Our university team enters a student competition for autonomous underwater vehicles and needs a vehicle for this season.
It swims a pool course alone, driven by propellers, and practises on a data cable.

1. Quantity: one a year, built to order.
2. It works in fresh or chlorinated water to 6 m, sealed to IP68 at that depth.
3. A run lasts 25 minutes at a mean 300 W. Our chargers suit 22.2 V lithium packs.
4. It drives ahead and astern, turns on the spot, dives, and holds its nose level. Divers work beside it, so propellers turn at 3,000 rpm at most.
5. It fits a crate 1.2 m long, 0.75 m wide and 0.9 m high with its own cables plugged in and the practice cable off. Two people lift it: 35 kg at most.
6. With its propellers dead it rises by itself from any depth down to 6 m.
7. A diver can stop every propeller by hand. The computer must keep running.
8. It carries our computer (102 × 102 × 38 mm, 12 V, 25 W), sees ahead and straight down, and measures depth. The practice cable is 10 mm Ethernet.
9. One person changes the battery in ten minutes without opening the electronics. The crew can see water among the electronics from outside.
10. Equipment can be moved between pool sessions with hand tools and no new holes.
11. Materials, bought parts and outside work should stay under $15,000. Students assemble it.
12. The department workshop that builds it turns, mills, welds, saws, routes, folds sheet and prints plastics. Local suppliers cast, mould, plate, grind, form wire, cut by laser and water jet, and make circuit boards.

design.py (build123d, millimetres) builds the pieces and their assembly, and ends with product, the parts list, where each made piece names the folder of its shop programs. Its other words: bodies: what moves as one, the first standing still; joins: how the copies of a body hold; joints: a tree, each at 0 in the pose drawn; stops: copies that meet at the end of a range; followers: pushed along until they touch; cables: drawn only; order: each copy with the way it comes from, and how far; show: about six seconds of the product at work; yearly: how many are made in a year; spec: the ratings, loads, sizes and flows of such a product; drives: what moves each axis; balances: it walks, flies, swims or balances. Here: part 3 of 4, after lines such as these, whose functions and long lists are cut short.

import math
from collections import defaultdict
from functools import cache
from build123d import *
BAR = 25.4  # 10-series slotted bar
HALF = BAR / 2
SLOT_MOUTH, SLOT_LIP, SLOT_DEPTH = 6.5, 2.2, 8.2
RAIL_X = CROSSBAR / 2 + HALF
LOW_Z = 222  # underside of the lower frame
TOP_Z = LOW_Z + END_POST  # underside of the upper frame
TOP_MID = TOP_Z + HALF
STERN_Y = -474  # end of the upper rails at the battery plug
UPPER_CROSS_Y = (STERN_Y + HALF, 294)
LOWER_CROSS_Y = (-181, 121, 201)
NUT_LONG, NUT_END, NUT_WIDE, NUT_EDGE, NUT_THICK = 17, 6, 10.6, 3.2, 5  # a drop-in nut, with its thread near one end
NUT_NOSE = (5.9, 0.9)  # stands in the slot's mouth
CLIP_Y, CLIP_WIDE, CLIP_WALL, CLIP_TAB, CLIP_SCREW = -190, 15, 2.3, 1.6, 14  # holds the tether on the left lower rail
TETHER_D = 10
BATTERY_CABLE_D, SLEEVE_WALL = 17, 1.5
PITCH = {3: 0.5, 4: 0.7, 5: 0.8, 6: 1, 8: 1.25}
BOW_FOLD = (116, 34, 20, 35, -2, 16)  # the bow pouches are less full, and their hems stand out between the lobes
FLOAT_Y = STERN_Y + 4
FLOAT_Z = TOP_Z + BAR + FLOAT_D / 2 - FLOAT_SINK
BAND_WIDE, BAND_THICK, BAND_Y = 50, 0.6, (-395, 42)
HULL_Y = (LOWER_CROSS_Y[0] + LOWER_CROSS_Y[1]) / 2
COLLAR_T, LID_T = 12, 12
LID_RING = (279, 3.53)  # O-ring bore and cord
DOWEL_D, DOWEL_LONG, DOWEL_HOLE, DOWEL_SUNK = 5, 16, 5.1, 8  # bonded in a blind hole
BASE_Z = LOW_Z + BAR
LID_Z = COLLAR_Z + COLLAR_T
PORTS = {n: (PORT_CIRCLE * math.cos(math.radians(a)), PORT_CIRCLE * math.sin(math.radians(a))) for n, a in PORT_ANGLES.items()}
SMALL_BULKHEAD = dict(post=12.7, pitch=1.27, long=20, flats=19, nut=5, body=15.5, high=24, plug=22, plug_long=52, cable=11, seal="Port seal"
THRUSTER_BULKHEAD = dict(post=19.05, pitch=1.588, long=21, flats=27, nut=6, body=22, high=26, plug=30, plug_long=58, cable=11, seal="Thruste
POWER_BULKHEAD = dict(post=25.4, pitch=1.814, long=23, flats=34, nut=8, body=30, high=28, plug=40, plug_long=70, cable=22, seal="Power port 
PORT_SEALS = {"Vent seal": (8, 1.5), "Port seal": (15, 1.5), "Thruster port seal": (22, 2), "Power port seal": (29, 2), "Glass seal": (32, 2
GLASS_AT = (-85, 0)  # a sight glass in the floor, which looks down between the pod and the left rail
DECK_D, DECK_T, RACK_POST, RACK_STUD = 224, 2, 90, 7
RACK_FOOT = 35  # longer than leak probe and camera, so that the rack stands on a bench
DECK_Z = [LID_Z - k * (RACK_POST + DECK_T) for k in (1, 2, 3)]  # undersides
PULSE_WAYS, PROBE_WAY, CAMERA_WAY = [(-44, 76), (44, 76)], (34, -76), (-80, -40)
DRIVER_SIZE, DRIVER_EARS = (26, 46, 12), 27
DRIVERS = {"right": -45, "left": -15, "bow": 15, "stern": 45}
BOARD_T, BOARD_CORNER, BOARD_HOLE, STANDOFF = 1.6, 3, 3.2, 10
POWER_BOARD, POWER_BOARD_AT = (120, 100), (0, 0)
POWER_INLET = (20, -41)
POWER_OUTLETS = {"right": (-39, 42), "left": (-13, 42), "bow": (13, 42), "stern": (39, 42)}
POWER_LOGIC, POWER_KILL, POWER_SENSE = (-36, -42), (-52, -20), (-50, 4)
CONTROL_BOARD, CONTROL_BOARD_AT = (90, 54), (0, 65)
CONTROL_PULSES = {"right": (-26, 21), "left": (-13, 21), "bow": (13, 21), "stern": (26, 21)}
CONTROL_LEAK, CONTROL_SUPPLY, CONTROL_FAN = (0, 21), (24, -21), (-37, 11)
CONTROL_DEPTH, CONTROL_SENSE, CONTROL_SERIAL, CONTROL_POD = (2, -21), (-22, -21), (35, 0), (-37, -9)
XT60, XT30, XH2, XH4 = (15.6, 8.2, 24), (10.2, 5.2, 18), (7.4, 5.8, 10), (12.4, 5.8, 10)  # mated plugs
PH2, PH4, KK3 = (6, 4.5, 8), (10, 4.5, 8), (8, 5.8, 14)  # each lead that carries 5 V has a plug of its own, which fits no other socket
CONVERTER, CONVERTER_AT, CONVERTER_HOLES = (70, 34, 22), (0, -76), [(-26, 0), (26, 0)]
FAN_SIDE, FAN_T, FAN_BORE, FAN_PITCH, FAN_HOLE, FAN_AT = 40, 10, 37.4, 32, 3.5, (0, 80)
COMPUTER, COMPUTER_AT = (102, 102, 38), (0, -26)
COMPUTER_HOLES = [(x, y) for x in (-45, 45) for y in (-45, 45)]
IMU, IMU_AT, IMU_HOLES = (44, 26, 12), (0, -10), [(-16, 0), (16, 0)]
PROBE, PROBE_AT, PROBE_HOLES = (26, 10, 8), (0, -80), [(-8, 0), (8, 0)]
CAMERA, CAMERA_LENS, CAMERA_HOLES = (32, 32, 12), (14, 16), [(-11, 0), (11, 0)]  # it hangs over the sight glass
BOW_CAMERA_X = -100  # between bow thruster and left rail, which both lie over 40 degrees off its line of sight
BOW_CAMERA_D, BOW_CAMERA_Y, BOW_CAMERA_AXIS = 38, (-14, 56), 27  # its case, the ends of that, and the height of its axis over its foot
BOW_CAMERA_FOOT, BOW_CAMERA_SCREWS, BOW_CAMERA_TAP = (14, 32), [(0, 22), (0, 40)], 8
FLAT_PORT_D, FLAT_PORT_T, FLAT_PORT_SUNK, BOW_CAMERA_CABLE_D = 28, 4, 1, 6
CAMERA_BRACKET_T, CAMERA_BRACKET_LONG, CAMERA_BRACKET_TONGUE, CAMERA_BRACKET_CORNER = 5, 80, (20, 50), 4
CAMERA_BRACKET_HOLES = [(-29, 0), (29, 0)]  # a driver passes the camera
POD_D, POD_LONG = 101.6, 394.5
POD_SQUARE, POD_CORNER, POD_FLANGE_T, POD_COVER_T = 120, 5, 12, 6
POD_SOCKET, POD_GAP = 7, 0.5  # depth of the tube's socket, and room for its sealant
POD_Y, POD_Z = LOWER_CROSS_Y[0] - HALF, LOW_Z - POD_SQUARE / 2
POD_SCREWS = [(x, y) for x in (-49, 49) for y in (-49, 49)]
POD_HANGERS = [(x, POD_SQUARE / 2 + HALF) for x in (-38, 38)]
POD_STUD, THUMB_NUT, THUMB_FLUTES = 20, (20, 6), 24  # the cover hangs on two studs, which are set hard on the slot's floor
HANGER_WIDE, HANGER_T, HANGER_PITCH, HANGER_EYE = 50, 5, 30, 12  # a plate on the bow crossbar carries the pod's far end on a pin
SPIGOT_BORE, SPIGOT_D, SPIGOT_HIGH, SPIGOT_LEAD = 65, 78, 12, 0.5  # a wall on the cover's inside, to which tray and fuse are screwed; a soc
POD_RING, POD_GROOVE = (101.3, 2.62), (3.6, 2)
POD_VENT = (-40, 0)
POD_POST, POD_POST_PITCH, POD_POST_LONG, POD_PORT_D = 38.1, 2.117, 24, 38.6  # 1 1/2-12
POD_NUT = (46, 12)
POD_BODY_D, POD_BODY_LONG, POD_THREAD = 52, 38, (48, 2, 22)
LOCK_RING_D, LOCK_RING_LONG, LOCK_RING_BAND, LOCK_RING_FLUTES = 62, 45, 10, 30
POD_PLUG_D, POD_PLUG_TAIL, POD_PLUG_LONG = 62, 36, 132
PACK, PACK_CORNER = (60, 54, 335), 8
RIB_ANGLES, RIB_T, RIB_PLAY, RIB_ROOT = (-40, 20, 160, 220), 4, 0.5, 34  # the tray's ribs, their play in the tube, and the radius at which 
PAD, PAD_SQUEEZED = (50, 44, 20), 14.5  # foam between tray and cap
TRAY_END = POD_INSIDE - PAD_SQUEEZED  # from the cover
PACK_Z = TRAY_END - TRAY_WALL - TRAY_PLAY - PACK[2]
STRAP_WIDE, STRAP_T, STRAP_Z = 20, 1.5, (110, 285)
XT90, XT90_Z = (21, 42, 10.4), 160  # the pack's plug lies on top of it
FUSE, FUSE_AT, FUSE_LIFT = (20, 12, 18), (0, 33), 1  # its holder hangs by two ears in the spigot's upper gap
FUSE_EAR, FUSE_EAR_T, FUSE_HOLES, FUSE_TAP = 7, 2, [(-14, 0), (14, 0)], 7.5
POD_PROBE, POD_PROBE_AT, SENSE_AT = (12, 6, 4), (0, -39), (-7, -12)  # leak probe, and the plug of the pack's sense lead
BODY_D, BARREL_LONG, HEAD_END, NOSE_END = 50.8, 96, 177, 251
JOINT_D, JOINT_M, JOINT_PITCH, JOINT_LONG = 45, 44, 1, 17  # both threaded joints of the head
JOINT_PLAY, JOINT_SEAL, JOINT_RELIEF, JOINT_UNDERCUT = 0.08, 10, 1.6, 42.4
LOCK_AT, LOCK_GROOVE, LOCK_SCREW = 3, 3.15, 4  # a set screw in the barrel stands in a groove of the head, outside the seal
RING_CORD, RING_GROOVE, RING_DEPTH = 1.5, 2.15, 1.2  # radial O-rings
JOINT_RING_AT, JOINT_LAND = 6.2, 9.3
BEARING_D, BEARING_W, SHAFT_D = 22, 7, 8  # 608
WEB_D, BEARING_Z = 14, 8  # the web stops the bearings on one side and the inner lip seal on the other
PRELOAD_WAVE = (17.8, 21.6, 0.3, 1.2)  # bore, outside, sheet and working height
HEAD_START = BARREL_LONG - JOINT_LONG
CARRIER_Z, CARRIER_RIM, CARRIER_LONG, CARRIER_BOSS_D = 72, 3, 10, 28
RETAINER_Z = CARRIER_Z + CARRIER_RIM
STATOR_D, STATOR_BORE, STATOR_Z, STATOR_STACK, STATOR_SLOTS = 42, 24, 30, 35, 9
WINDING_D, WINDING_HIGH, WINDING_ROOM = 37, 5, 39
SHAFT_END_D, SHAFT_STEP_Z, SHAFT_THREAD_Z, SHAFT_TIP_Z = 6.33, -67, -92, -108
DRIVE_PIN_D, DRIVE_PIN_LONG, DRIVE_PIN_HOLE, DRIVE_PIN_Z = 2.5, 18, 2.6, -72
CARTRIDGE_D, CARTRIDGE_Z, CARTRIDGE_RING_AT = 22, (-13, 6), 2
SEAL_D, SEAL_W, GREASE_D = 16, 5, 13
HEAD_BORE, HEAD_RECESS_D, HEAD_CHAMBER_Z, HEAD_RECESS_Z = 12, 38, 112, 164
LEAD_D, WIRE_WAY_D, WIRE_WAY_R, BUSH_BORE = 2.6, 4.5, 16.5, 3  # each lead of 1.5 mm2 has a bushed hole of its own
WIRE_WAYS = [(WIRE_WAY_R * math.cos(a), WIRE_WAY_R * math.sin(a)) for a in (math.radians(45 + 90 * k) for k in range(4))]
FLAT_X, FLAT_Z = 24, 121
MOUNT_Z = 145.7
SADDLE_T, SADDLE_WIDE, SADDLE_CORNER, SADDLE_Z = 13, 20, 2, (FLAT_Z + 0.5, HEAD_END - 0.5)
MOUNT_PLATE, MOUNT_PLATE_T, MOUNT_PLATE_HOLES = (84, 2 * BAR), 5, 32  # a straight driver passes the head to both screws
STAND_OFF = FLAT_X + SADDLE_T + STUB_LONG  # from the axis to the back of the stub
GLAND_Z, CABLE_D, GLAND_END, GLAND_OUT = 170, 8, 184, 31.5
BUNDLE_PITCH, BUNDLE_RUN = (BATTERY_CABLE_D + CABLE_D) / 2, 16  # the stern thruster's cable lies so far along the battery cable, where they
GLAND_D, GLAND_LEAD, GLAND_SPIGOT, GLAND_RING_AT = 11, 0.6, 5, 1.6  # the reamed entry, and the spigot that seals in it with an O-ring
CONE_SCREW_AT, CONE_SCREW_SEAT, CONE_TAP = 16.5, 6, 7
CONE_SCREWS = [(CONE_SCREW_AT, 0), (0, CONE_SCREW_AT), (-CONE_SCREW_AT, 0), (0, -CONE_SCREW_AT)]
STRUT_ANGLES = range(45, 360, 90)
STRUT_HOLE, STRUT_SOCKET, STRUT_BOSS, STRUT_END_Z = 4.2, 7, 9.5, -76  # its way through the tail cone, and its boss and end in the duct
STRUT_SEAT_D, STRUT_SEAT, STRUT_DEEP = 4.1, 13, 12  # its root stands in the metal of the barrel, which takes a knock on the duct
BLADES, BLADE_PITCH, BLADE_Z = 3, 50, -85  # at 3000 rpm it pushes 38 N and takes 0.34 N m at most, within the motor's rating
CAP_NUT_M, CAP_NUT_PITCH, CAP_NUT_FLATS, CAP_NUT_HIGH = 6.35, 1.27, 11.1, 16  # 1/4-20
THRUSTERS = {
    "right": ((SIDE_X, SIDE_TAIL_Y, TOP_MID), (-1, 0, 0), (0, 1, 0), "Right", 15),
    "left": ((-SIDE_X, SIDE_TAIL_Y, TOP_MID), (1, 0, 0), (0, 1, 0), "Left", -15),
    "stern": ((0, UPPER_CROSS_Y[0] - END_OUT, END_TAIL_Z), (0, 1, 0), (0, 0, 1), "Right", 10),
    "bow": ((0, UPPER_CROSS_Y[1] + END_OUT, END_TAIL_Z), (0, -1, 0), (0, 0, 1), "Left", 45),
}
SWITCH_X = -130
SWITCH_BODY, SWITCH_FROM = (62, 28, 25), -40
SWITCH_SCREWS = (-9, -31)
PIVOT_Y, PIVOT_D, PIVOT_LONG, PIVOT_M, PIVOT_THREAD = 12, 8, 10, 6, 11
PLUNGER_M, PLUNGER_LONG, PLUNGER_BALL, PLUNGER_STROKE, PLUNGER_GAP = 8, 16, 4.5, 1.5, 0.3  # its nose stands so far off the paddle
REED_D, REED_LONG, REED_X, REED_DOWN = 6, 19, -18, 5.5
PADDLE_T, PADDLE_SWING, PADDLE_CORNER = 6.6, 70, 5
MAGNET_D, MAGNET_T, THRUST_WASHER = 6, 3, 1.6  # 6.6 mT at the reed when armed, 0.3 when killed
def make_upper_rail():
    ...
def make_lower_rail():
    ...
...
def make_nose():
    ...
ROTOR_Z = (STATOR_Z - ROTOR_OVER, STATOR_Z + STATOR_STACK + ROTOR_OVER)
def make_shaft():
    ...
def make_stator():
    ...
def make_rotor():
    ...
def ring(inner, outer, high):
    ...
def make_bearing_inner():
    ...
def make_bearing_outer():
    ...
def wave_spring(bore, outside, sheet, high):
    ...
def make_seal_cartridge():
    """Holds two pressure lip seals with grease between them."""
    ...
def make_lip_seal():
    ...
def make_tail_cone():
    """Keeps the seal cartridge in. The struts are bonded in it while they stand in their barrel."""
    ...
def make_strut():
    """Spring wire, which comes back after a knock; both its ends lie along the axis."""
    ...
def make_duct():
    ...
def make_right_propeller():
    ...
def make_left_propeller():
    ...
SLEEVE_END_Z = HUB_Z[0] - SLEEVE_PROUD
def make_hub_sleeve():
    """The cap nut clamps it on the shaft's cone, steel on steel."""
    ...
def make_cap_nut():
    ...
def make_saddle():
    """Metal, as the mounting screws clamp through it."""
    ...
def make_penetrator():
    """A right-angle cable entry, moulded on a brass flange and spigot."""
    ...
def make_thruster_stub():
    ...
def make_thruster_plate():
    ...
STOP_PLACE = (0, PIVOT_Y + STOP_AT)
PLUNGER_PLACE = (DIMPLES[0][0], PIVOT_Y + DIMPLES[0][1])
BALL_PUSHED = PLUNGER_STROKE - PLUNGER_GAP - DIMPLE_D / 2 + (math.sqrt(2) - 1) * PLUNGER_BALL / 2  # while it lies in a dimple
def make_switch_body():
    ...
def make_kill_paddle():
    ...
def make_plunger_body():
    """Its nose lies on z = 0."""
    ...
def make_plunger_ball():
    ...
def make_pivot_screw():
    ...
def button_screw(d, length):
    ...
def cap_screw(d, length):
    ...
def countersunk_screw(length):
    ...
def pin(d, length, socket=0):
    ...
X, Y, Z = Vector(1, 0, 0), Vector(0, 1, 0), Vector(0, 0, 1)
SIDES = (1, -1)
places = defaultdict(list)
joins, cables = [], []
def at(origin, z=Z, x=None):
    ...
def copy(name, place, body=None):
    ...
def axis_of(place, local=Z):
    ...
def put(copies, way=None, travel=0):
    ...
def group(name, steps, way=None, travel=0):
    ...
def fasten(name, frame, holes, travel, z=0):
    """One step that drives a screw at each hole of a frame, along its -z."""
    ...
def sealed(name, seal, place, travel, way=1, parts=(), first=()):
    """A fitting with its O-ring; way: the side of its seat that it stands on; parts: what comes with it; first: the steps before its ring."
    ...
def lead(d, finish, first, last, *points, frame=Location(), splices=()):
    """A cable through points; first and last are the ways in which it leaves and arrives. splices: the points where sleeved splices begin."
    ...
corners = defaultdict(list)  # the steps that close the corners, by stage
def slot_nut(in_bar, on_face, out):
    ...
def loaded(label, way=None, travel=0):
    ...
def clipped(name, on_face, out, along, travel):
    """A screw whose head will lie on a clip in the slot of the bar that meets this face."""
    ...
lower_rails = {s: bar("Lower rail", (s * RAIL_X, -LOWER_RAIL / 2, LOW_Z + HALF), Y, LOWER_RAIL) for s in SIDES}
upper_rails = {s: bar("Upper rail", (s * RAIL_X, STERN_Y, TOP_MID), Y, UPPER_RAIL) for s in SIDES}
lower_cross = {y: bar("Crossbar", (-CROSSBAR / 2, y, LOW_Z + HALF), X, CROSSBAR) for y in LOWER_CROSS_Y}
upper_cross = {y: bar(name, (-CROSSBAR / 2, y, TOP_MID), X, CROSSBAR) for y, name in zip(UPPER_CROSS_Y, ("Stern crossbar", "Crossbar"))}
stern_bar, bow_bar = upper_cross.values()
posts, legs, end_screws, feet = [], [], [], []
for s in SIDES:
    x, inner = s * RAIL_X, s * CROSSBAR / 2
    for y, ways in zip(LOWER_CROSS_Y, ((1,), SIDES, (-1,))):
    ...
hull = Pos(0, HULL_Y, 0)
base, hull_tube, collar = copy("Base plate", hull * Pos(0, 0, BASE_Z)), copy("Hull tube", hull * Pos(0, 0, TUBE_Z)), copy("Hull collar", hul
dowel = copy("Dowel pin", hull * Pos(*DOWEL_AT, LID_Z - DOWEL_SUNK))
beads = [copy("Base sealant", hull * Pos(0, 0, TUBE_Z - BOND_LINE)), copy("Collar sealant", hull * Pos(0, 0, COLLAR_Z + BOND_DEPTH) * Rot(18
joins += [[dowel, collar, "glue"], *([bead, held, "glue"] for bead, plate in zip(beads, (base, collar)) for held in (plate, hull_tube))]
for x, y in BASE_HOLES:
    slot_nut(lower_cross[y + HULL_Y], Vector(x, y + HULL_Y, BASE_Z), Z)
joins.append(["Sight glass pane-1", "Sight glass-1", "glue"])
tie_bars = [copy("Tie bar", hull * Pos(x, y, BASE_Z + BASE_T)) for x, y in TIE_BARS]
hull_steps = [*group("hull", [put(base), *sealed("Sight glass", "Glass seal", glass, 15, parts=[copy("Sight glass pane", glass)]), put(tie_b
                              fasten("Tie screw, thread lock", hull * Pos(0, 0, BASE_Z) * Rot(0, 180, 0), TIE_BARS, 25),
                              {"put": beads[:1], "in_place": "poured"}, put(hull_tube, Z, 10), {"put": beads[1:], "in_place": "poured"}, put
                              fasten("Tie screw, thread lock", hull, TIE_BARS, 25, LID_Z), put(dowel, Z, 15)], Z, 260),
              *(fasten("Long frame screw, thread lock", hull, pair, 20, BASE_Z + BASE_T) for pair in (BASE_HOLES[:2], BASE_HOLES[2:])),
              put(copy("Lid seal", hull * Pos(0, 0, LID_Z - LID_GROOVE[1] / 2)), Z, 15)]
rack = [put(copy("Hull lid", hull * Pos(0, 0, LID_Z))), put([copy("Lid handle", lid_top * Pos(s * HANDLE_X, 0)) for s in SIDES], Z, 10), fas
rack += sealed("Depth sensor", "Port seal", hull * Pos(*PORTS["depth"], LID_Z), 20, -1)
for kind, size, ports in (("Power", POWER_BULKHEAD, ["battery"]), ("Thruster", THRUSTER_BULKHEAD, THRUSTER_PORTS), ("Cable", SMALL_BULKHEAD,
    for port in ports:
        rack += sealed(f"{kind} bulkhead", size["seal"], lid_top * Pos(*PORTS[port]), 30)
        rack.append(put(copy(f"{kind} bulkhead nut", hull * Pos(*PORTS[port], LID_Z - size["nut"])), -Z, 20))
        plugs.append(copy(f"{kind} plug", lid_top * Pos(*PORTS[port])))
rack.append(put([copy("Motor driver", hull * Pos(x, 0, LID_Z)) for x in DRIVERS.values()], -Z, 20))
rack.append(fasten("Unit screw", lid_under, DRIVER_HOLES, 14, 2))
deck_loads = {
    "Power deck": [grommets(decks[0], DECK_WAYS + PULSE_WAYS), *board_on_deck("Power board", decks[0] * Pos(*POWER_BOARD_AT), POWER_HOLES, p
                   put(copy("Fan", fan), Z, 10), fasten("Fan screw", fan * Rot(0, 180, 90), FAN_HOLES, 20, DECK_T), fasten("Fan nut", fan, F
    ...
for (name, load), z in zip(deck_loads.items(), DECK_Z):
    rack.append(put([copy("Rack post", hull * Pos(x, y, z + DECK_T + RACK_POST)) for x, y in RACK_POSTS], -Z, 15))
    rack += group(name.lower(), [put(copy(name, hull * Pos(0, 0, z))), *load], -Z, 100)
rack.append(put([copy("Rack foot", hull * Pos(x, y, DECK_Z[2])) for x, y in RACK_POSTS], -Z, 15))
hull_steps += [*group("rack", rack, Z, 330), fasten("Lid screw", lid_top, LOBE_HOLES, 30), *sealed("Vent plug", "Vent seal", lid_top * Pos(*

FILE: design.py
# ---------------------------------------------------------------- battery pod
pod = at((0, POD_Y, POD_Z), Y, -X)
pod_outside = pod * Pos(0, 0, -POD_COVER_T) * Rot(0, 180, 0)
pod_mouth = POD_FLANGE_T - POD_SOCKET
flange, pod_tube, pod_cap = copy("Pod flange", pod), copy("Pod tube", pod * Pos(0, 0, pod_mouth)), copy("Pod cap", pod * Pos(0, 0, pod_mouth + POD_LONG))
cover, fuse, pod_probe = copy("Pod cover", pod), copy("Main fuse", pod * Pos(*FUSE_AT)), copy("Pod probe", pod * Pos(*POD_PROBE_AT))
POST_END = POD_POST_LONG - POD_COVER_T
tray, pack, pad = copy("Battery tray", pod), copy("Battery pack", pod * Pos(0, 0, PACK_Z)), copy("Pack pad", pod * Pos(0, 0, TRAY_END))
straps = [copy("Pack strap", pod * Pos(0, 0, z)) for z in STRAP_Z]
pack_plug, sense_plug = copy("Pack connector", pod * at((0, PACK[1] / 2, XT90_Z), Y, X)), copy("Two-pin connector", pod * Pos(*SENSE_AT, POST_END))
joins += [[flange, pod_tube, "glue"], [pod_cap, pod_tube, "glue"], [pod_probe, cover, "glue"], [sense_plug, "Pod bulkhead-1", "solder"],
          [pad, tray, "glue"], [pack_plug, pack, "rests"], *([strap, held, "tie"] for strap in straps for held in (tray, pack))]
for x, y in POD_HANGERS:
    slot_nut(lower_cross[LOWER_CROSS_Y[0]], Vector(x, POD_Y, POD_Z + y), -Y)
hanger = at((0, LOWER_CROSS_Y[2] + HALF, LOW_Z + HALF), Y, -X)
for x, y in HANGER_SCREWS:
    slot_nut(lower_cross[LOWER_CROSS_Y[2]], (hanger * Pos(x, y)).position, Y)
hanger_steps = [*group("pod hanger", [put(copy("Pod hanger", hanger)), fasten("Hanger pin, thread lock", hanger * Rot(0, 180, 0), [HANGER_PIN_AT], 12)], Y, 20),
                fasten("Hanger screw, thread lock", hanger, HANGER_SCREWS, 15, HANGER_T),
                fasten("Pod stud, thread lock", pod * Rot(0, 180, 0), POD_HANGERS, 25, POD_STUD - SLOT_DEPTH)]
# To change the pack: undo both thumb nuts and draw the pod off its studs and pin. On the bench, take out four screws, draw cover and sled out as one,
# and part the pack's two plugs, which then lie in the open.
pod_steps = [
    {"group": "pod", "steps": [
        put(flange), put(pod_tube, Y, 12), put(pod_cap, Y, 12), put(copy("Pod seal", pod * Pos(0, 0, POD_GROOVE[1] / 2)), -Y, 10),
        *group("sled", [put(cover), *sealed("Pod bulkhead", "Pod port seal", pod_outside, 40, first=[put(sense_plug, Y, 10)]), put(copy("Pod bulkhead nut", pod), Y, 35),
                        put([fuse, pod_probe], Y, 25), fasten("Sled screw, nylon patch", pod * Pos(*FUSE_AT), FUSE_HOLES, 12, SPIGOT_HIGH + FUSE_EAR_T),
                        put(tray, Y, 20), *(fasten("Sled screw, nylon patch", pod * tray_screw_seat(angle), [(0, 0)], 12) for angle in RIB_ANGLES),
                        put(pack, Z, 65), {"put": straps, "in_place": "wound"}, put(pad, Y, 10), put(pack_plug, Z, 15)], -Y, 400),
        fasten("Pod screw", pod_outside, POD_SCREWS, 20), *sealed("Vent plug", "Vent seal", pod_outside * Pos(-POD_VENT[0], POD_VENT[1]), 12)]},
    {"put": ["@pod"], "path": [[0, -14, 0], [0, 0, -120]]}, fasten("Thumb nut", pod_outside, POD_HANGERS, 15),
    put([copy("Pod plug ring", pod_outside * Pos(0, 0, POD_BODY_LONG)), copy("Pod plug", pod_outside * Pos(0, 0, POD_BODY_LONG + LOCK_RING_LONG))], -Y, 30)]

# ---------------------------------------------------------------- thrusters
thruster_steps, joints, drives, loads, thruster_frames = [], [], [], [], {}
for name, (tail, to_mount, to_nose, hand, turn) in THRUSTERS.items():
    frame = thruster_frames[name] = at(tail, to_nose, to_mount)
    turned, rotor_body = frame * Rot(0, 0, turn), f"{name} rotor"
    fore, side = Vector(to_nose), Vector(to_mount)

    def part(piece, z=0, body=None, flip=False):
        return copy(piece, turned * Pos(0, 0, z) * Rot(180 * flip, 0, 0), body)

    def bearing(z):
        rings = [part("Bearing inner ring", z, rotor_body), part("Bearing outer ring", z)]
        joins.append([rings[0], shaft, "press"])
        if z < STATOR_Z:  # retaining compound; the front bearing slides in its carrier, against the spring
            joins.append([rings[1], barrel, "glue"])
        return rings

    barrel, stator, shaft, rotor = part("Barrel"), part("Stator", STATOR_Z), part("Shaft", body=rotor_body), part("Rotor", ROTOR_Z[0], rotor_body)
    cartridge, sleeve, prop = part("Seal cartridge"), part("Hub sleeve", body=rotor_body), part(f"{hand} propeller", body=rotor_body)
    seals = [part("Lip seal", CARTRIDGE_Z[0] + SEAL_W, flip=True), part("Lip seal", CARTRIDGE_Z[1], flip=True)]
    carrier, bushes = copy("Bearing carrier", frame), [copy("Lead bush", frame * Pos(x, y, CARRIER_Z - 1)) for x, y in WIRE_WAYS]
    cone, duct, struts = part("Tail cone"), part("Duct"), {copy("Strut", turned * Rot(0, 0, a)): axis_of(turned * Rot(0, 0, a), X) for a in STRUT_ANGLES}
    joins += [[strut, held, "glue"] for strut in struts for held in (cone, duct)]
    ring_z = JOINT_RING_AT + RING_GROOVE / 2
    # Stator and rotor are bonded, as frameless motors are; the lip seals are also shut in, by web and tail cone.
    joins += [[stator, barrel, "glue"], [rotor, shaft, "glue"], [sleeve, prop, "glue"], *[[bush, carrier, "glue"] for bush in bushes], *[[seal, cartridge, "press"] for seal in seals]]
    steps = [
        put(barrel), put(stator, fore, 75),
        *group(rotor_body, [put(shaft), put(bearing(BEARING_Z + BEARING_W), -fore, 132), put(bearing(BEARING_Z), -fore, 125), put(rotor, fore, 65), put(bearing(CARRIER_Z), fore, 12)], fore, 205),
        *group(f"{name} carrier", [put(carrier), put(bushes, fore, 15), put(part("Preload spring", CARRIER_Z + BEARING_W), -fore, 15)], fore, 30),
        put(part("Retaining ring", RETAINER_Z), fore, 25),
        *group(f"{name} head", [put(copy("Head", frame)), put(part("Joint seal", BARREL_LONG - ring_z), -fore, 20), put(part("Joint seal", HEAD_END + ring_z), fore, 20)], fore, 25),
        put(copy("Lock screw, thread lock", turned * at((LOCK_ROOT / 2 + LOCK_SCREW, 0, LOCK_Z), X)), axis_of(turned, X), 10),
        *group(f"{name} penetrator", [put(copy("Penetrator", frame)), put(copy("Penetrator seal", frame * GLAND_SEAT * Pos(0, 0, -GLAND_RING_AT - RING_GROOVE / 2)), -side, 8)], side, 10),
        put(part("Nose"), fore, 25),
        *group(f"{name} cartridge", [put(cartridge), put(seals[0], -fore, 10), put(seals[1], fore, 10), put(part("Cartridge seal", CARTRIDGE_RING_AT + RING_GROOVE / 2), fore, 16)], -fore, 115),
        *group(f"{name} duct", [put(cone), *({"put": [strut], "path": [list(fore * -(STRUT_DEEP + STRUT_SOCKET + 1)), list(out * 15)]} for strut, out in struts.items()), put(duct, -fore, 20)], -fore, 110),
        fasten("Duct screw, nylon patch", turned * Rot(180, 0, 0), CONE_SCREWS, 50, CONE_SCREW_SEAT),
        put(copy("Drive pin", turned * at((0, -DRIVE_PIN_LONG / 2, DRIVE_PIN_Z), Y), rotor_body), axis_of(turned, Y), 15),
        *group(f"{name} propeller", [put(prop), put(sleeve, fore, 32)], -fore, 45), put(part("Cap nut", SLEEVE_END_Z, rotor_body, flip=True), -fore, 15),
        put(copy("Saddle", frame), side, 15), put(copy("Thruster stub", frame * at((FLAT_X + SADDLE_T, 0, MOUNT_Z), X, Y)), side, 10)]
    back = frame * at((STAND_OFF, 0, MOUNT_Z), X, Y)
    through = [(0, -HALF), (0, HALF)]
    if fore == Z:  # an end thruster stands across its bar, on a plate
        crossbar = upper_cross[UPPER_CROSS_Y[name == "bow"]]
        ears = [(-MOUNT_PLATE_HOLES, 0), (MOUNT_PLATE_HOLES, 0)]
        for x, _ in ears:
            slot_nut(crossbar, (back * Pos(x, 0, MOUNT_PLATE_T)).position, -side)
        steps += [put(copy("Thruster plate", back), side, 10), fasten("End thruster screw", back, through, 65, MOUNT_PLATE_T)]
        thruster_steps += [*group(f"{name} thruster", steps, -side, 60), fasten("Hanger screw, thread lock", back * Rot(0, 180, 0), ears, 14)]
    else:  # a side thruster slides in from the bow, with its screws' heads and clips in the rail's slot
        for x, y in through:
            steps += clipped("Side thruster screw, thread lock", (back * Pos(x, y)).position, side, fore, 65)
        thruster_steps += group(f"{name} thruster", steps, fore, 360)
    joints.append({"name": f"{name} thruster", "type": "hinge", "on": "frame", "moves": rotor_body, "at": list(tail), "axis": list(to_nose)})
    drives.append({"joint": f"{name} thruster", "by": [stator, rotor], "rated": 0.45, "peak": 0.8, "speed": 18000})
    loads += [{"on": prop, "newtons": 50, "way": list(to_nose), "at": list((frame * Pos(0, 0, BLADE_Z)).position)}, {"joint": f"{name} thruster", "newton_metres": 0.8}]

# ---------------------------------------------------------------- bow camera
camera_base = Pos(BOW_CAMERA_X, UPPER_CROSS_Y[1], TOP_Z + BAR)
ahead = camera_base * Pos(0, 0, CAMERA_BRACKET_T)
for x, y in CAMERA_BRACKET_HOLES:
    slot_nut(bow_bar, (camera_base * Pos(x, y)).position, Z)
bow_camera = [copy("Bow camera", ahead), copy("Camera window", ahead)]
joins.append([*bow_camera, "glue"])
camera_steps = [*group("bow camera", [put(copy("Camera bracket", camera_base)), put(bow_camera, Z, 10), fasten("Camera screw, thread lock", camera_base * Rot(0, 180, 0), BOW_CAMERA_SCREWS, 15)], Z, 20),
                fasten("Hanger screw, thread lock", ahead, CAMERA_BRACKET_HOLES, 15)]

# ---------------------------------------------------------------- kill switch and floats
switch = at((SWITCH_X, STERN_Y + BAR, TOP_Z), -Z, -X)
pivot = switch * Pos(0, PIVOT_Y, 0)
for x in SWITCH_SCREWS:
    slot_nut(upper_cross[UPPER_CROSS_Y[0]], (switch * Pos(x, 0, -HALF)).position, Y)
switch_body, stop_pin = copy("Switch body", switch), copy("Dowel pin", switch * Pos(*STOP_PLACE, -DOWEL_SUNK))
reed = copy("Reed switch", switch * at((REED_X, SWITCH_BODY[1] - REED_LONG, -REED_DOWN), Y))
paddle, magnet = copy("Kill paddle", pivot * Pos(0, 0, THRUST_WASHER), "paddle"), copy("Paddle magnet", pivot * Pos(REED_X, 0, THRUST_WASHER), "paddle")
nose = switch * Pos(*PLUNGER_PLACE, THRUST_WASHER - PLUNGER_GAP)
plunger, ball = copy("Plunger body", nose), copy("Plunger ball", nose * Pos(0, 0, PLUNGER_STROKE - BALL_PUSHED), "ball")
joins += [[stop_pin, switch_body, "glue"], [reed, switch_body, "glue"], [magnet, paddle, "glue"]]
joints.append({"name": "kill switch", "type": "hinge", "on": "frame", "moves": "paddle", "at": list(pivot.position), "axis": [0, 0, -1], "range": [0, PADDLE_SWING], "holds_by": [ball, paddle]})
joints.append({"name": "detent", "type": "slide", "on": "frame", "moves": "ball", "at": list(nose.position), "axis": [0, 0, 1], "range": [-BALL_PUSHED, PLUNGER_STROKE - BALL_PUSHED]})
switch_steps = [
    *group("kill switch", [put(switch_body), put(stop_pin, -Z, 12), put(reed, Y, 25), put(copy("Paddle washer", pivot), -Z, 10),
                           *group("paddle", [put(paddle), put(magnet, Z, 8)], -Z, 15), put(copy("Paddle washer", pivot * Pos(0, 0, THRUST_WASHER + PADDLE_T)), -Z, 8),
                           put(copy("Pivot screw, thread lock", pivot), -Z, 25), put([plunger, ball], Z, 30)], Y, 20),
    put([copy("Switch screw", switch * at((x, SWITCH_BODY[1], -HALF), Y)) for x in SWITCH_SCREWS], Y, 40)]
float_steps = []
for s in SIDES:
    noodle = copy("Float", at((s * RAIL_X, FLOAT_Y, FLOAT_Z), Y, X))
    bands = [copy("Float band", at((s * RAIL_X, y, TOP_MID), Y, -X)) for y in BAND_Y]
    joins += [[band, held, "tie"] for band in bands for held in (noodle, upper_rails[s])]  # adhesive tape, wound round both
    float_steps += [put(noodle, Z, 40), {"put": bands, "in_place": "wound"}]
clip = at((-RAIL_X, CLIP_Y, BASE_Z), Z, Y)
slot_nut(lower_rails[-1], (clip * Pos(CLIP_SCREW, 0)).position, Z)
clip_steps = [put(copy("Tether clip", clip), Z, 15), fasten("Clip screw", clip, [(CLIP_SCREW, 0)], 12, CLIP_TAB)]
TETHER_END, TETHER_WAY = Vector(-590, 105, SMALL_BULKHEAD["plug"] / 2), Vector(-0.6, 0.8, 0)
tether_plug = copy("Cable plug", at(TETHER_END + TETHER_WAY * (SMALL_BULKHEAD["nut"] + 3 + SMALL_BULKHEAD["plug_long"]), -TETHER_WAY))
BATTERY_ROUTE = [(16, -470, 182), (54, -489, 235), (105, -439, 340), (126, -386, 410), (139, -335, 490), (122, -288, 590), (84, -252, 700), (46, -180, 752)]
# Tied to the stiff battery cable, the stern thruster's loop can't wash into the right propeller when the vehicle goes astern
bundle_way = Vector(BATTERY_ROUTE[6]) - Vector(BATTERY_ROUTE[4])
bundle = at(BATTERY_ROUTE[5], bundle_way, Y.cross(bundle_way))
bundle_step = {"put": [copy("Cable tie", bundle)], "in_place": "tied"}

order = [
    *loaded(lower_rails[1]), *(step for b in lower_cross.values() for step in loaded(b, -X, 30)), *loaded(lower_rails[-1], -X, 30), *corners["lower"],
    *end_screws, *(step for b in posts for step in loaded(b, Z, 40)), *corners["posts"],
    *group("upper frame", [*loaded(upper_rails[1]), *loaded(bow_bar, -X, 30), *loaded(upper_rails[-1], -X, 30), *loaded(stern_bar, -Y, 60), *corners["upper"]], Z, 40), *corners["top"],
    *(step for b in legs for step in loaded(b, -Z, 30)), *corners["legs"], *feet, *hanger_steps,
    *thruster_steps, *camera_steps, *switch_steps, *hull_steps, *pod_steps, *float_steps, *clip_steps, bundle_step, put(tether_plug, Z, 30)]

# ---------------------------------------------------------------- cables
# Rails. 22.2 V from the pack, through its XT90 plug, the 50 A pod fuse and the 17 mm cable to the power board: 30 A rated, 50 A for seconds.
# Thruster rail: a soft-start transistor switch, and after it two 35 A relays and a 10 A fuse for each driver.
# A driver holds its motor to 3000 rpm and its phase current to 7 A rated and 12 A peak, and throttles a hot motor; supply and phases run on 1.5 mm2 leads, XT30 plugs and 15 A contacts.
# Each driver feeds its stator and reads its Hall sensors and thermistor through a bulkhead and an 8 mm cable, and takes pulses from the control board.
# The reed switch over the red paddle carries both relay coils (0.12 A) and the transistors' gate drive: turning the paddle cuts all four drives twice over.
# Logic: a 5 A fuse and the converter; 12 V 4 A to the computer, 5 V 1 A to the control board, which feeds fan, depth sensor and leak probe.
# The pack's thermistor and the pod's leak probe reach the control board on four signal cores of the battery cable.
# Cameras and inertial unit hang on the computer's USB, the bow camera through a bulkhead; a 5 V serial line joins computer and control board.
# The tether brings the computer Ethernet. There are no brakes.
def plug_top(port, size=SMALL_BULKHEAD):
    return Vector(PORTS[port][0], PORTS[port][1] + HULL_Y, LID_Z + LID_T + size["nut"] + 3 + size["plug_long"])


def post_end(port, size=SMALL_BULKHEAD):
    return Vector(*PORTS[port], LID_Z + LID_T - size["long"])


def power_plug(place, size):
    return Vector(place[0] + POWER_BOARD_AT[0], place[1] + POWER_BOARD_AT[1], DECK_Z[0] + DECK_T + STANDOFF + BOARD_T + size[2])


def control_plug(place, size=XH2):
    return Vector(place[0] + CONTROL_BOARD_AT[0], place[1] + CONTROL_BOARD_AT[1], DECK_Z[1] + DECK_T + STANDOFF + BOARD_T + size[2])


def inside(d, finish, first, last, *points):
    lead(d, finish + " plastic", first, last, *points, frame=hull)


lead(BATTERY_CABLE_D, "black rubber", -Y, -Z, (0, POD_Y - POD_COVER_T - POD_BODY_LONG - LOCK_RING_LONG - POD_PLUG_LONG, POD_Z), *BATTERY_ROUTE, plug_top("battery", POWER_BULKHEAD), splices=[4])
IN_BUNDLE = [(bundle * Pos(BUNDLE_PITCH, 0, z)).position for z in (-BUNDLE_RUN / 2, BUNDLE_RUN / 2)]
THRUSTER_ROUTES = {
    "right": [(236, 205, 436), (190, 250, 490), (130, 283, 535), (60, 297, 578), (0, 285, 618), (-44, 245, 665), (-50, 175, 708), (-34, 92, 700)],
    "left": [(-230, 202, 440), (-180, 230, 510), (-121, 254, 562), (-60, 282, 618), (-16, 280, 672), (-36, 225, 722), (-22, 140, 742), (16, 78, 706)],
    "stern": [(24, -512, 488), (80, -506, 482), (141, -501, 440), (194, -484, 398), (234, -451, 390), (262, -410, 408), (288, -361, 450), (299, -300, 520), (288, -297, 549), (261, -305, 574), (228, -322, 579), (167, -314, 563),
              *IN_BUNDLE, (108, -246, 698), (96, -174, 738), (88, -98, 710)],
    "bow": [(14, 350, 510), (80, 370, 564), (166, 381, 592), (226, 371, 618), (234, 335, 652), (154, 240, 705), (105, 120, 730), (87, 36, 708)],
}
DRIVER_Z = LID_Z - DRIVER_SIZE[2]
for k, (name, x) in enumerate(DRIVERS.items()):
    frame = thruster_frames[name]
    lead(CABLE_D, "black rubber", axis_of(frame), -Z, (frame * Pos(GLAND_OUT, 0, GLAND_END)).position, *THRUSTER_ROUTES[name], plug_top(name, THRUSTER_BULKHEAD), splices=[1, 7] if name == "stern" else [])
    start, end = post_end(name, THRUSTER_BULKHEAD), Vector(x - 4, 12 if name in ("right", "left") else -8 - 6 * (name == "stern"), DRIVER_Z)
    abreast = (end - start).cross(Z).normalized()
    for n, ((a, b), colour) in enumerate(zip(WIRE_WAYS, ("red", "yellow", "blue", "grey"))):  # three phases, and the lead of Hall sensors and thermistor
        u, v = (math.copysign(LEAD_D / 2 + 0.1, c) for c in (a, b))
        lead(LEAD_D, colour + " plastic", Z, X, (a, b, STATOR_Z + STATOR_STACK + WINDING_HIGH), (a, b, RETAINER_Z + 2), (a, b, CARRIER_END), (u, v, HEAD_CHAMBER_Z - 2),
             (u, v, HEAD_CHAMBER_Z + 4), (u, v, HEAD_RECESS_Z - 4), (u + 3, v, GLAND_Z - 2.5 - u), (FLAT_X - GLAND_SPIGOT, v, GLAND_Z - u), frame=frame)
        inside(LEAD_D, colour, -Z, Z, *(p + abreast * (n - 1.5) * (LEAD_D + 0.2) for p in (start, (start + end) / 2 - Z * (20 + 8 * (k % 2)), end)))
    for u, colour in ((-2.5, "black"), (2.5, "red")):
        inside(LEAD_D, colour, Z, Z, power_plug(POWER_OUTLETS[name], XT30) + X * u, (x + 8 + u, 19, DRIVER_Z))
    way = Vector(*PULSE_WAYS[x > 0], DECK_Z[0]) + X * (4 if k % 2 else -4)
    inside(2, "white", Z, Z, control_plug(CONTROL_PULSES[name]), way - Z * 12, way + Z * 14, ((way.X + x) / 2 + 8, 45, DRIVER_Z - 17), (x + 8, 6, DRIVER_Z))
IN_CLIP = [(clip * Pos(0, y, TETHER_D / 2 + CLIP_WALL)).position for y in (-CLIP_WIDE / 2, CLIP_WIDE / 2)]
lead(TETHER_D, "#b4dc1e plastic", Z, TETHER_WAY, plug_top("tether"), (-88, -82, 700), (-103, -138, 728), (-113, -184, 660), (-115, -186, 500), (-118, -186, 350), (-136, -189, 276), *IN_CLIP,
     (-265, -190, 238), (-315, -178, 205), (-352, -162, 158), (-394, -121, 90), (-446, -70, 43), (-515, 8, 16), TETHER_END)
lead(5, "black rubber", Y, -Z, (switch * Pos(REED_X, SWITCH_BODY[1], -REED_DOWN)).position, (-124, -370, 420), (-148, -300, 462), (-152, -215, 505), (-160, -160, 570), (-148, -138, 650), (-80, -122, 700), plug_top("kill"))
lead(BOW_CAMERA_CABLE_D, "black rubber", -Y, -Z, (ahead * Pos(0, BOW_CAMERA_Y[0], BOW_CAMERA_AXIS)).position, (-108, 226, 484), (-108, 172, 570), (-100, 118, 665), (-86, 42, 698), plug_top("camera"))

for u, colour in ((-3.6, "black"), (3.6, "red")):
    start, end = post_end("battery", POWER_BULKHEAD) + X * u, power_plug(POWER_INLET, XT60) + X * u
    inside(4.5, colour, -Z, -Z, start, end)
D1, D2, D3 = (z + DECK_T for z in DECK_Z)
CONVERTER_X, COMPUTER_X = CONVERTER[0] / 2, COMPUTER[0] / 2
inside(3, "orange", -Z, -Z, post_end("battery", POWER_BULKHEAD) + Y * 6, (0, -62, D1 + 64), (-62, -36, D1 + 52), (-82, -18, D1 + 12), (-82, -16, D1 - 14), (-62, 18, D2 + 46), control_plug(CONTROL_POD))
inside(3, "grey", -Z, -Z, post_end("kill"), power_plug(POWER_KILL, XH2))
inside(3, "red", Z, X, power_plug(POWER_LOGIC, XT30), (-48, -50, D1 + 46), (-60, -66, D1 + 28), (-CONVERTER_X, -78, D1 + 8))
inside(3, "yellow", X, -X, (CONVERTER_X, -72, D1 + 8), (70, -50, D1 + 20), (87, -22, D1 + 5), (88, -20, D1 - 15), (78, -26, D2 + 32), (COMPUTER_X, -30, D2 + 18))

inside(2.5, "red", X, -Z, (CONVERTER_X, -78, D1 + 13), (74, -52, D1 + 34), (86, 0, D1 + 34), (88, 19, D1 + 6), (87, 21, D1 - 14), (55, 36, D2 + 56), control_plug(CONTROL_SUPPLY, PH2))
inside(2.5, "grey", Z, -Z, power_plug(POWER_SENSE, XH4), (-68, 15, D1 + 38), (-85, 24, D1 + 12), (-85, 25, D1 - 15), (-50, 36, D2 + 54), control_plug(CONTROL_SENSE))
inside(2.5, "blue", -Z, -Z, (*PORTS["depth"], LID_Z - 30), (-91, 15, D1 + 8), (-88, 16, D1 - 12), (-35, 22, D2 + 58), control_plug(CONTROL_DEPTH, PH4))
inside(4, "green", -Z, X, post_end("tether"), (-88, -20, D1 + 12), (-88, -20, D1 - 15), (-78, -32, D2 + 34), (-COMPUTER_X, -40, D2 + 18))
for v, colour in ((-1.25, "black"), (1.25, "red")):
    inside(1.2, colour, Z, X, control_plug(CONTROL_FAN, KK3) + X * (v - 1.25), (-35 + v, 76, D1 - 20), (-35 + v, 76, D1 - 2), (-FAN_SIDE / 2, 76, D1 + 7 - v))
inside(2.5, "grey", Z, -Y, control_plug(CONTROL_SERIAL), (37, 50, D2 + 36), (38, COMPUTER_AT[1] + COMPUTER[1] / 2, D2 + 24))
inside(3, "black", -Z, X, post_end("camera"), (-93, 25, D1 + 14), (-94, 23, D1 - 15), (-82, 8, D2 + 32), (-COMPUTER_X, 0, D2 + 16))
inside(3, "black", -Y, X, (GLASS_AT[0], GLASS_AT[1] - CAMERA[1] / 2, DECK_Z[2] - CAMERA[2] / 2 - 2), (-83, -32, DECK_Z[2] - 6), (-81, -41, D3 + 6), (-88, -27, D2 - 16), (-88, -26, D2 + 2), (-74, -46, D2 + 14), (-COMPUTER_X, -56, D2 + 12))
inside(3, "black", X, -X, (IMU[0] / 2, IMU_AT[1], D3 + 6), (72, -12, D3 + 28), (90, -20, D2 - 16), (89, -23, D2 + 2), (74, -46, D2 + 14), (COMPUTER_X, -56, D2 + 12))
inside(1.5, "white", X, -Z, (PROBE[0] / 2, PROBE_AT[1], D3 - 8), (PROBE_WAY[0], PROBE_WAY[1], D3 + 1), (55, -40, D3 + 45), (92, 22, D2 - 14), (91, 25, D2 + 6), (55, 66, D2 + 48), (12, 84, D2 + 46), control_plug(CONTROL_LEAK))
LEAD_Y, FUSE_END = PACK[1] / 2 + XT90[2] / 2, FUSE_LIFT + FUSE[2]
lead(4.5, "red plastic", Z, -Z, (-6, 0, POST_END), (-6, 5, 30), (-6, 16.5, 35), (-6, 28, 30.5), (-6, FUSE_AT[1], FUSE_END), frame=pod)
# The leads on both sides of the pack's plug lie in waves, whose slack lets it be lifted and parted.
lead(4.5, "red plastic", Z, Z, (6, FUSE_AT[1], FUSE_END), (19, LEAD_Y, 49), (6, LEAD_Y, 79), (19, LEAD_Y, 109), (5, LEAD_Y, XT90_Z - XT90[1] / 2), frame=pod)
lead(4.5, "black plastic", Z, Z, (6, 14.5, POST_END), (2, LEAD_Y + 6, 48), (-3, LEAD_Y + 6, 72), (-19, LEAD_Y, 102), (-5, LEAD_Y, XT90_Z - XT90[1] / 2), frame=pod)
for s, colour in zip(SIDES, ("red", "black")):
    lead(4.5, colour + " plastic", Z, Z - Y, (s * 5, LEAD_Y, XT90_Z + XT90[1] / 2), (s * 21, LEAD_Y, XT90_Z + 56), (s * 8, LEAD_Y + 2, XT90_Z + 91), (s * 5, PACK[1] / 2, XT90_Z + 112), frame=pod)
lead(1.5, "white plastic", Z, -Z, (*POD_PROBE_AT, POD_PROBE[2]), (2, -37, POST_END + 1), (5, -24, POST_END + 11), (7, -12, POST_END), frame=pod)
lead(2.5, "red plastic", Z, Y, (*SENSE_AT, POST_END + XH2[2]), (-8, -19, 33), (-9, -30, 33.5), (-7, -35.5, 43), (14, -35, 72), (15, -35, 94), (-6, -35, 116), (-21, -34, 146), (-19, -35, 180), (-2, -38, 203),
     (14, -PACK[1] / 2, 212), frame=pod)  # sense lead

if __name__ == "__main__":
    def copies(name, piece):
        return [place * piece for place in places[name]]

    assembly = Compound(children=[
        *copies("Lower rail", make_lower_rail()),  # Lower rail
        *copies("Upper rail", make_upper_rail()),  # Upper rail
        *copies("Crossbar", make_crossbar()),  # Crossbar
        *copies("Stern crossbar", make_stern_crossbar()),  # Stern crossbar
        *copies("End post", make_end_post()),  # End post
        *copies("Middle post", make_middle_post()),  # Middle post
        *copies("Leg", make_leg()),  # Leg
        *copies("Corner bracket", make_corner_bracket()),  # Corner bracket
        *copies("Slot nut", make_slot_nut()),  # Slot nut
        *copies("Slot clip", make_slot_clip()),  # Slot clip
        *copies("Bracket screw, thread lock", button_screw(6, 10)),  # Bracket screw, thread lock
        *copies("Hanger screw, thread lock", button_screw(6, 12)),  # Hanger screw, thread lock
        *copies("Long frame screw, thread lock", button_screw(6, 16)),  # Long frame screw, thread lock
        *copies("Stern foot", make_foot()),  # Stern foot
        *copies("Bow foot", make_foot(BOW_FOLD)),  # Bow foot
        *copies("Foot tie", make_foot_tie()),  # Foot tie
        *copies("Float", make_float()),  # Float
        *copies("Float band", make_float_band()),  # Float band
        *copies("Base plate", make_base_plate()),  # Base plate
        *copies("Sight glass", make_sight_glass()),  # Sight glass
        *copies("Sight glass pane", make_sight_glass_pane()),  # Sight glass pane
        *copies("Tie bar", make_tie_bar()),  # Tie bar
        *copies("Tie screw, thread lock", countersunk_screw(20)),  # Tie screw, thread lock
        *copies("Hull tube", make_hull_tube()),  # Hull tube
        *copies("Base sealant", make_base_sealant()),  # Base sealant
        *copies("Collar sealant", make_collar_sealant()),  # Collar sealant
        *copies("Hull collar", make_hull_collar()),  # Hull collar
        *copies("Dowel pin", pin(DOWEL_D, DOWEL_LONG)),  # Dowel pin
        *copies("Lid seal", o_ring(*LID_RING)),  # Lid seal
        *copies("Hull lid", make_hull_lid()),  # Hull lid
        *copies("Lid screw", cap_screw(6, 20)),  # Lid screw
        *copies("Lid handle", make_lid_handle()),  # Lid handle
        *copies("Handle screw", cap_screw(5, 16)),  # Handle screw
        *copies("Vent seal", o_ring(*PORT_SEALS["Vent seal"])),  # Vent seal
        *copies("Port seal", o_ring(*PORT_SEALS["Port seal"])),  # Port seal
        *copies("Thruster port seal", o_ring(*PORT_SEALS["Thruster port seal"])),  # Thruster port seal
        *copies("Glass seal", o_ring(*PORT_SEALS["Glass seal"])),  # Glass seal
        *copies("Power port seal", o_ring(*PORT_SEALS["Power port seal"])),  # Power port seal
        *copies("Pod port seal", o_ring(*PORT_SEALS["Pod port seal"])),  # Pod port seal
        *copies("Depth sensor", make_depth_sensor()),  # Depth sensor
        *copies("Vent plug", make_vent_plug()),  # Vent plug
        *copies("Power bulkhead", bulkhead(POWER_BULKHEAD)),  # Power bulkhead
        *copies("Power bulkhead nut", nut(POWER_BULKHEAD["flats"], POWER_BULKHEAD["nut"], POWER_BULKHEAD["post"])),  # Power bulkhead nut
        *copies("Power plug", bulkhead_plug(POWER_BULKHEAD)),  # Power plug
        *copies("Thruster bulkhead", bulkhead(THRUSTER_BULKHEAD)),  # Thruster bulkhead
        *copies("Thruster bulkhead nut", nut(THRUSTER_BULKHEAD["flats"], THRUSTER_BULKHEAD["nut"], THRUSTER_BULKHEAD["post"])),  # Thruster bulkhead nut
        *copies("Thruster plug", bulkhead_plug(THRUSTER_BULKHEAD)),  # Thruster plug
        *copies("Cable bulkhead", bulkhead(SMALL_BULKHEAD)),  # Cable bulkhead
        *copies("Cable bulkhead nut", nut(SMALL_BULKHEAD["flats"], SMALL_BULKHEAD["nut"], SMALL_BULKHEAD["post"])),  # Cable bulkhead nut
        *copies("Cable plug", bulkhead_plug(SMALL_BULKHEAD)),  # Cable plug
        *copies("Motor driver", make_motor_driver()),  # Motor driver
        *copies("Rack post", standoff(RACK_POST)),  # Rack post
        *copies("Rack foot", standoff(RACK_FOOT)),  # Rack foot
        *copies("Power deck", make_power_deck()),  # Power deck
        *copies("Computer deck", make_computer_deck()),  # Computer deck
        *copies("Sensor deck", make_sensor_deck()),  # Sensor deck
        *copies("Deck screw, nylon patch", button_screw(3, 6)),  # Deck screw, nylon patch
        *copies("Unit screw", button_screw(3, 8)),  # Unit screw
        *copies("Board standoff", nut(5.5, STANDOFF, 3)),  # Board standoff
        *copies("Power board", make_power_board()),  # Power board
        *copies("Control board", make_control_board()),  # Control board
        *copies("Battery connector", unit(XT60)),  # Battery connector
        *copies("Driver connector", unit(XT30, corner=1.5)),  # Driver connector
        *copies("Two-pin connector", unit(XH2, corner=0.5)),  # Two-pin connector
        *copies("Four-pin connector", unit(XH4, corner=0.5)),  # Four-pin connector
        *copies("Supply connector", unit(PH2, corner=0.5)),  # Supply connector
        *copies("Fan connector", unit(KK3, corner=0.5)),  # Fan connector
        *copies("Depth connector", unit(PH4, corner=0.5)),  # Depth connector
        *copies("Converter", unit(CONVERTER, CONVERTER_HOLES, fins=9)),  # Converter
        *copies("Fan", make_fan()),  # Fan
        *copies("Fan screw", button_screw(3, 16)),  # Fan screw
        *copies("Fan nut", nut(5.5, 4, 3)),  # Fan nut
        *copies("Grommet", make_grommet()),  # Grommet
        *copies("Computer", unit(COMPUTER, COMPUTER_HOLES, 6, fins=13)),  # Computer
        *copies("Inertial unit", unit(IMU, IMU_HOLES)),  # Inertial unit
        *copies("Leak probe", make_leak_probe()),  # Leak probe
        *copies("Camera bracket", make_camera_bracket()),  # Camera bracket
        *copies("Bow camera", make_bow_camera()),  # Bow camera
        *copies("Camera window", make_flat_port()),  # Camera window
        *copies("Camera screw, thread lock", button_screw(5, 12)),  # Camera screw, thread lock
        *copies("Camera", make_camera()),  # Camera
        *copies("Pod cover", make_pod_cover()),  # Pod cover
        *copies("Pod flange", make_pod_flange()),  # Pod flange
        *copies("Pod tube", make_pod_tube()),  # Pod tube
        *copies("Pod cap", make_pod_cap()),  # Pod cap
        *copies("Pod seal", o_ring(*POD_RING)),  # Pod seal
        *copies("Pod screw", cap_screw(5, 16)),  # Pod screw
        *copies("Pod stud, thread lock", pin(6, POD_STUD, socket=3)),  # Pod stud, thread lock
        *copies("Thumb nut", make_thumb_nut()),  # Thumb nut
        *copies("Pod hanger", make_pod_hanger()),  # Pod hanger
        *copies("Hanger pin, thread lock", cap_screw(6, 8)),  # Hanger pin, thread lock
        *copies("Battery tray", make_battery_tray()),  # Battery tray
        *copies("Battery pack", make_battery()),  # Battery pack
        *copies("Pack pad", unit(PAD)),  # Pack pad
        *copies("Pack strap", make_pack_strap()),  # Pack strap
        *copies("Pack connector", unit(XT90)),  # Pack connector
        *copies("Pod probe", unit(POD_PROBE, corner=1)),  # Pod probe
        *copies("Main fuse", make_fuse_holder()),  # Main fuse
        *copies("Sled screw, nylon patch", button_screw(3, 8)),  # Sled screw, nylon patch
        *copies("Pod bulkhead", make_pod_bulkhead()),  # Pod bulkhead
        *copies("Pod bulkhead nut", nut(*POD_NUT, POD_POST)),  # Pod bulkhead nut
        *copies("Pod plug ring", make_lock_ring()),  # Pod plug ring
        *copies("Pod plug", make_pod_plug()),  # Pod plug
        *copies("Barrel", make_barrel()),  # Barrel
        *copies("Head", make_head()),  # Head
        *copies("Nose", make_nose()),  # Nose
        *copies("Joint seal", o_ring(JOINT_D - RING_DEPTH - RING_CORD, RING_CORD)),  # Joint seal
        *copies("Lock screw, thread lock", pin(3, LOCK_SCREW, socket=1.5)),  # Lock screw, thread lock
        *copies("Stator", make_stator()),  # Stator
        *copies("Rotor", make_rotor()),  # Rotor
        *copies("Shaft", make_shaft()),  # Shaft
        *copies("Bearing inner ring", make_bearing_inner()),  # Bearing inner ring
        *copies("Bearing outer ring", make_bearing_outer()),  # Bearing outer ring
        *copies("Bearing carrier", make_bearing_carrier()),  # Bearing carrier
        *copies("Lead bush", ring(BUSH_BORE, WIRE_WAY_D, CARRIER_RIM + 2)),  # Lead bush
        *copies("Retaining ring", make_retaining_ring()),  # Retaining ring
        *copies("Preload spring", wave_spring(*PRELOAD_WAVE)),  # Preload spring
        *copies("Seal cartridge", make_seal_cartridge()),  # Seal cartridge
        *copies("Lip seal", make_lip_seal()),  # Lip seal
        *copies("Cartridge seal", o_ring(CARTRIDGE_D - RING_DEPTH - RING_CORD, RING_CORD)),  # Cartridge seal
        *copies("Tail cone", make_tail_cone()),  # Tail cone
        *copies("Strut", make_strut()),  # Strut
        *copies("Duct", make_duct()),  # Duct
        *copies("Duct screw, nylon patch", cap_screw(3, 12)),  # Duct screw, nylon patch
        *copies("Right propeller", make_right_propeller()),  # Right propeller
        *copies("Left propeller", make_left_propeller()),  # Left propeller
        *copies("Drive pin", pin(DRIVE_PIN_D, DRIVE_PIN_LONG)),  # Drive pin
        *copies("Hub sleeve", make_hub_sleeve()),  # Hub sleeve
        *copies("Cap nut", make_cap_nut()),  # Cap nut
        *copies("Saddle", make_saddle()),  # Saddle
        *copies("Penetrator", make_penetrator()),  # Penetrator
        *copies("Penetrator seal", o_ring(GLAND_D - RING_DEPTH - RING_CORD, RING_CORD)),  # Penetrator seal
        *copies("Thruster stub", make_thruster_stub()),  # Thruster stub
        *copies("Thruster plate", make_thruster_plate()),  # Thruster plate
        *copies("End thruster screw", countersunk_screw(60)),  # End thruster screw
        *copies("Side thruster screw, thread lock", button_screw(5, 60)),  # Side thruster screw, thread lock
        *copies("Tether clip", make_tether_clip()),  # Tether clip
        *copies("Clip screw", button_screw(6, 8)),  # Clip screw
        *copies("Cable tie", make_cable_tie()),  # Cable tie
        *copies("Switch body", make_switch_body()),  # Switch body
        *copies("Switch screw", button_screw(6, 35)),  # Switch screw
        *copies("Reed switch", pin(REED_D, REED_LONG)),  # Reed switch
        *copies("Kill paddle", make_kill_paddle()),  # Kill paddle
        *copies("Paddle magnet", pin(MAGNET_D, MAGNET_T)),  # Paddle magnet
        *copies("Paddle washer", ring(8.4, 16, THRUST_WASHER)),  # Paddle washer
        *copies("Plunger body", make_plunger_body()),  # Plunger body
        *copies("Plunger ball", make_plunger_ball()),  # Plunger ball
        *copies("Pivot screw, thread lock", make_pivot_screw()),  # Pivot screw, thread lock
    ])


# ================================================================ product
def thread(male, d, pitch, start, end, x=0, y=0):
    return {"male": male, "d": d, "pitch": pitch, "from": [x, y, start], "to": [x, y, end]}


def bought(name, material, finish, grams, *threads, **more):
    return {"bought": name, "material": material, "finish": finish, "grams": grams} | ({"threads": list(threads)} if threads else {}) | more


def standard(name, finish="stainless steel"):
    return {"bought": name, "material": "stainless steel 316", "finish": finish}


def tapped(holes):
    return [thread(False, 3, PITCH[3], 0, 6, x, y) for x, y in holes]


def bulkhead_set(kind, size, rating, grams):
    sleeve = (size["body"], 1.5, size["nut"] + 3, size["high"])
    return {f"{kind} bulkhead": bought(f"underwater bulkhead connector, {rating}", "stainless steel 316", "stainless steel", grams[0],
                                       thread(True, size["post"], size["pitch"], -2, -size["long"]), thread(True, *sleeve)),
            f"{kind} bulkhead nut": bought(f"thin bulkhead nut, {size['post']} mm", "stainless steel 316", "stainless steel", grams[1], thread(False, size["post"], size["pitch"], 0, size["nut"])),
            f"{kind} plug": bought(f"keyed underwater cable connector with locking sleeve, {rating}", "brass contacts in neoprene", "black plastic", grams[2], thread(False, *sleeve))}


PROFILE, PLATE, SHEET, SILVER, BLACK = "aluminium 6063-T6", "aluminium 6061-T6", "aluminium 5052-H32", "aluminium", "black plastic"
MADE = {
    "Lower rail": (PROFILE, SILVER), "Upper rail": (PROFILE, SILVER), "Crossbar": (PROFILE, SILVER), "End post": (PROFILE, SILVER), "Middle post": (PROFILE, SILVER), "Leg": (PROFILE, SILVER),
    "Corner bracket": (PROFILE, SILVER), "Stern crossbar": (PROFILE, SILVER), "Float": ("foam", "#2fa8dc plastic"),
    "Base plate": (PLATE, SILVER), "Hull tube": ("acrylic", "clear"), "Hull collar": (PLATE, SILVER), "Hull lid": (PLATE, SILVER), "Tie bar": (PLATE, SILVER),
    "Power deck": (SHEET, SILVER), "Computer deck": (SHEET, SILVER), "Sensor deck": (SHEET, SILVER), "Camera bracket": (SHEET, SILVER),
    "Power board": ("FR4", "green plastic"), "Control board": ("FR4", "green plastic"),
    "Pod cover": (PLATE, SILVER), "Pod flange": (PLATE, SILVER), "Pod tube": ("acrylic", "clear"), "Pod cap": ("acrylic", BLACK), "Pod hanger": (SHEET, SILVER), "Battery tray": ("PA12", BLACK),
    "Barrel": (PLATE, SILVER), "Head": (PLATE, SILVER), "Bearing carrier": (PLATE, SILVER), "Nose": ("PC", "#e4ebe8 plastic"), "Shaft": ("stainless steel 316", "stainless steel"), "Seal cartridge": ("acetal (POM)", "white plastic"),
    "Tail cone": ("PA12", BLACK), "Strut": ("stainless spring steel 301", "blackened steel"), "Duct": ("PA12", BLACK),
    "Right propeller": ("PA12", BLACK), "Left propeller": ("PA12", BLACK), "Hub sleeve": ("stainless steel 316", "stainless steel"), "Saddle": (PLATE, "black anodised"),
    "Thruster stub": (PROFILE, SILVER), "Thruster plate": (SHEET, SILVER), "Switch body": (PLATE, SILVER), "Kill paddle": ("PA12", "#c0281e plastic"),
}
JOINT_THREAD = (JOINT_LAND + JOINT_RELIEF, JOINT_LONG)
THREADS = {
    "Barrel": [thread(False, JOINT_M, JOINT_PITCH, BARREL_LONG - JOINT_SEAL, HEAD_START)],
    "Head": [thread(True, JOINT_M, JOINT_PITCH, *(BARREL_LONG - z for z in JOINT_THREAD)), thread(True, JOINT_M, JOINT_PITCH, *(HEAD_END + z for z in JOINT_THREAD))],
    "Nose": [thread(False, JOINT_M, JOINT_PITCH, HEAD_END + JOINT_SEAL, HEAD_TIP)],
    "Shaft": [thread(True, CAP_NUT_M, CAP_NUT_PITCH, SHAFT_TIP_Z, SHAFT_THREAD_Z)],
}
MOTOR = "frameless brushless motor 42 x 35, 22 V, 0.45 N m at 3000 rpm, Hall sensors and thermistor"
PLUNGER = "ball plunger M8 x 16, slot, stainless steel, 15 to 30 N, with a nylon patch"
SIGHT_GLASS = "screw-in sight glass M30 x 1.5, clear view 24, 10 bar"
BOW_CAMERA = "sealed underwater colour camera 38 x 70 with a flat port, 70 x 55 degrees, USB 5 V, 30 m"
SEALANT = "elastic marine adhesive sealant for acrylic glazing, with primer"
BATTERY_POLES = "2 poles of 60 A and 4 for signals"
POD_PLUG = f"moulded underwater cable connector with locking ring, {BATTERY_POLES}"
DARK = "blackened steel"
pieces = {name: {"folder": name.lower().replace(" ", "_"), "material": material, "finish": finish} | ({"threads": THREADS[name]} if name in THREADS else {}) for name, (material, finish) in MADE.items()} | {
    "Slot nut": bought("drop-in T-slot nut M6 with a sprung ball, slot 6", "stainless steel 316", "stainless steel", 5.5, thread(False, 6, PITCH[6], NUT_NOSE[1], -NUT_THICK)),
    "Slot clip": bought("end-fastener clip 20 x 12 x 1.5 for one-inch profile", "stainless steel 316", "stainless steel", 2.4),
    # The floats' soft foam loses up to 1.2 litres at 6 m. The pouches leave the vehicle 4.5 % afloat at the surface in fresh water, 0.5 % at least at 6 m,
    # and level at 3 m; other pouches are tied on when the payload changes.
    "Stern foot": bought("soft coated weight pouch, steel shot, 0.7 kg", "steel shot in coated nylon fabric", "black rubber", 700),
    "Bow foot": bought("soft coated weight pouch, plastic pellets, 0.15 kg", "polypropylene pellets in coated nylon fabric", "black rubber", 150),
    "Foot tie": bought("cable tie 3.6 x 370, nylon, 180 N", "PA6", "white plastic", 1.6, flexible=True),
    "Bracket screw, thread lock": standard("ISO7380 M6x10", DARK), "Hanger screw, thread lock": standard("ISO7380 M6x12", DARK), "Long frame screw, thread lock": standard("ISO7380 M6x16", DARK), "Switch screw": standard("ISO7380 M6x35", DARK),
    "Lid screw": standard("ISO4762 M6x20", DARK), "Pod screw": standard("ISO4762 M5x16", DARK), "Duct screw, nylon patch": standard("ISO4762 M3x12", DARK),
    "Tie screw, thread lock": standard("ISO10642 M5x20"), "Handle screw": standard("ISO4762 M5x16", DARK), "Lock screw, thread lock": standard(f"ISO4026 M3x{LOCK_SCREW}"),
    "Pod stud, thread lock": standard(f"ISO4026 M6x{POD_STUD}"), "Hanger pin, thread lock": standard("ISO4762 M6x8"),
    "Deck screw, nylon patch": standard("ISO7380 M3x6"), "Unit screw": standard("ISO7380 M3x8"), "Sled screw, nylon patch": standard("ISO7380 M3x8"),
    "End thruster screw": standard("ISO10642 M5x60"), "Side thruster screw, thread lock": standard("ISO7380 M5x60", DARK), "Clip screw": standard("ISO7380 M6x8", DARK),
    "Dowel pin": standard(f"ISO2338 {DOWEL_D}x{DOWEL_LONG}"), "Drive pin": standard(f"ISO2338 {DRIVE_PIN_D}x{DRIVE_PIN_LONG}"),
    "Plunger body": bought(PLUNGER, "stainless steel 303", "stainless steel", 4.8, thread(True, PLUNGER_M, PITCH[PLUNGER_M], -PLUNGER_LONG, 0)),
    "Plunger ball": bought(PLUNGER, "hardened stainless steel", "stainless steel", 0.37),
    "Paddle washer": {"bought": "NYLON M8"},
    "Paddle magnet": bought("disc magnet 6 x 3, epoxy coated", "neodymium", "black plastic", 0.65),
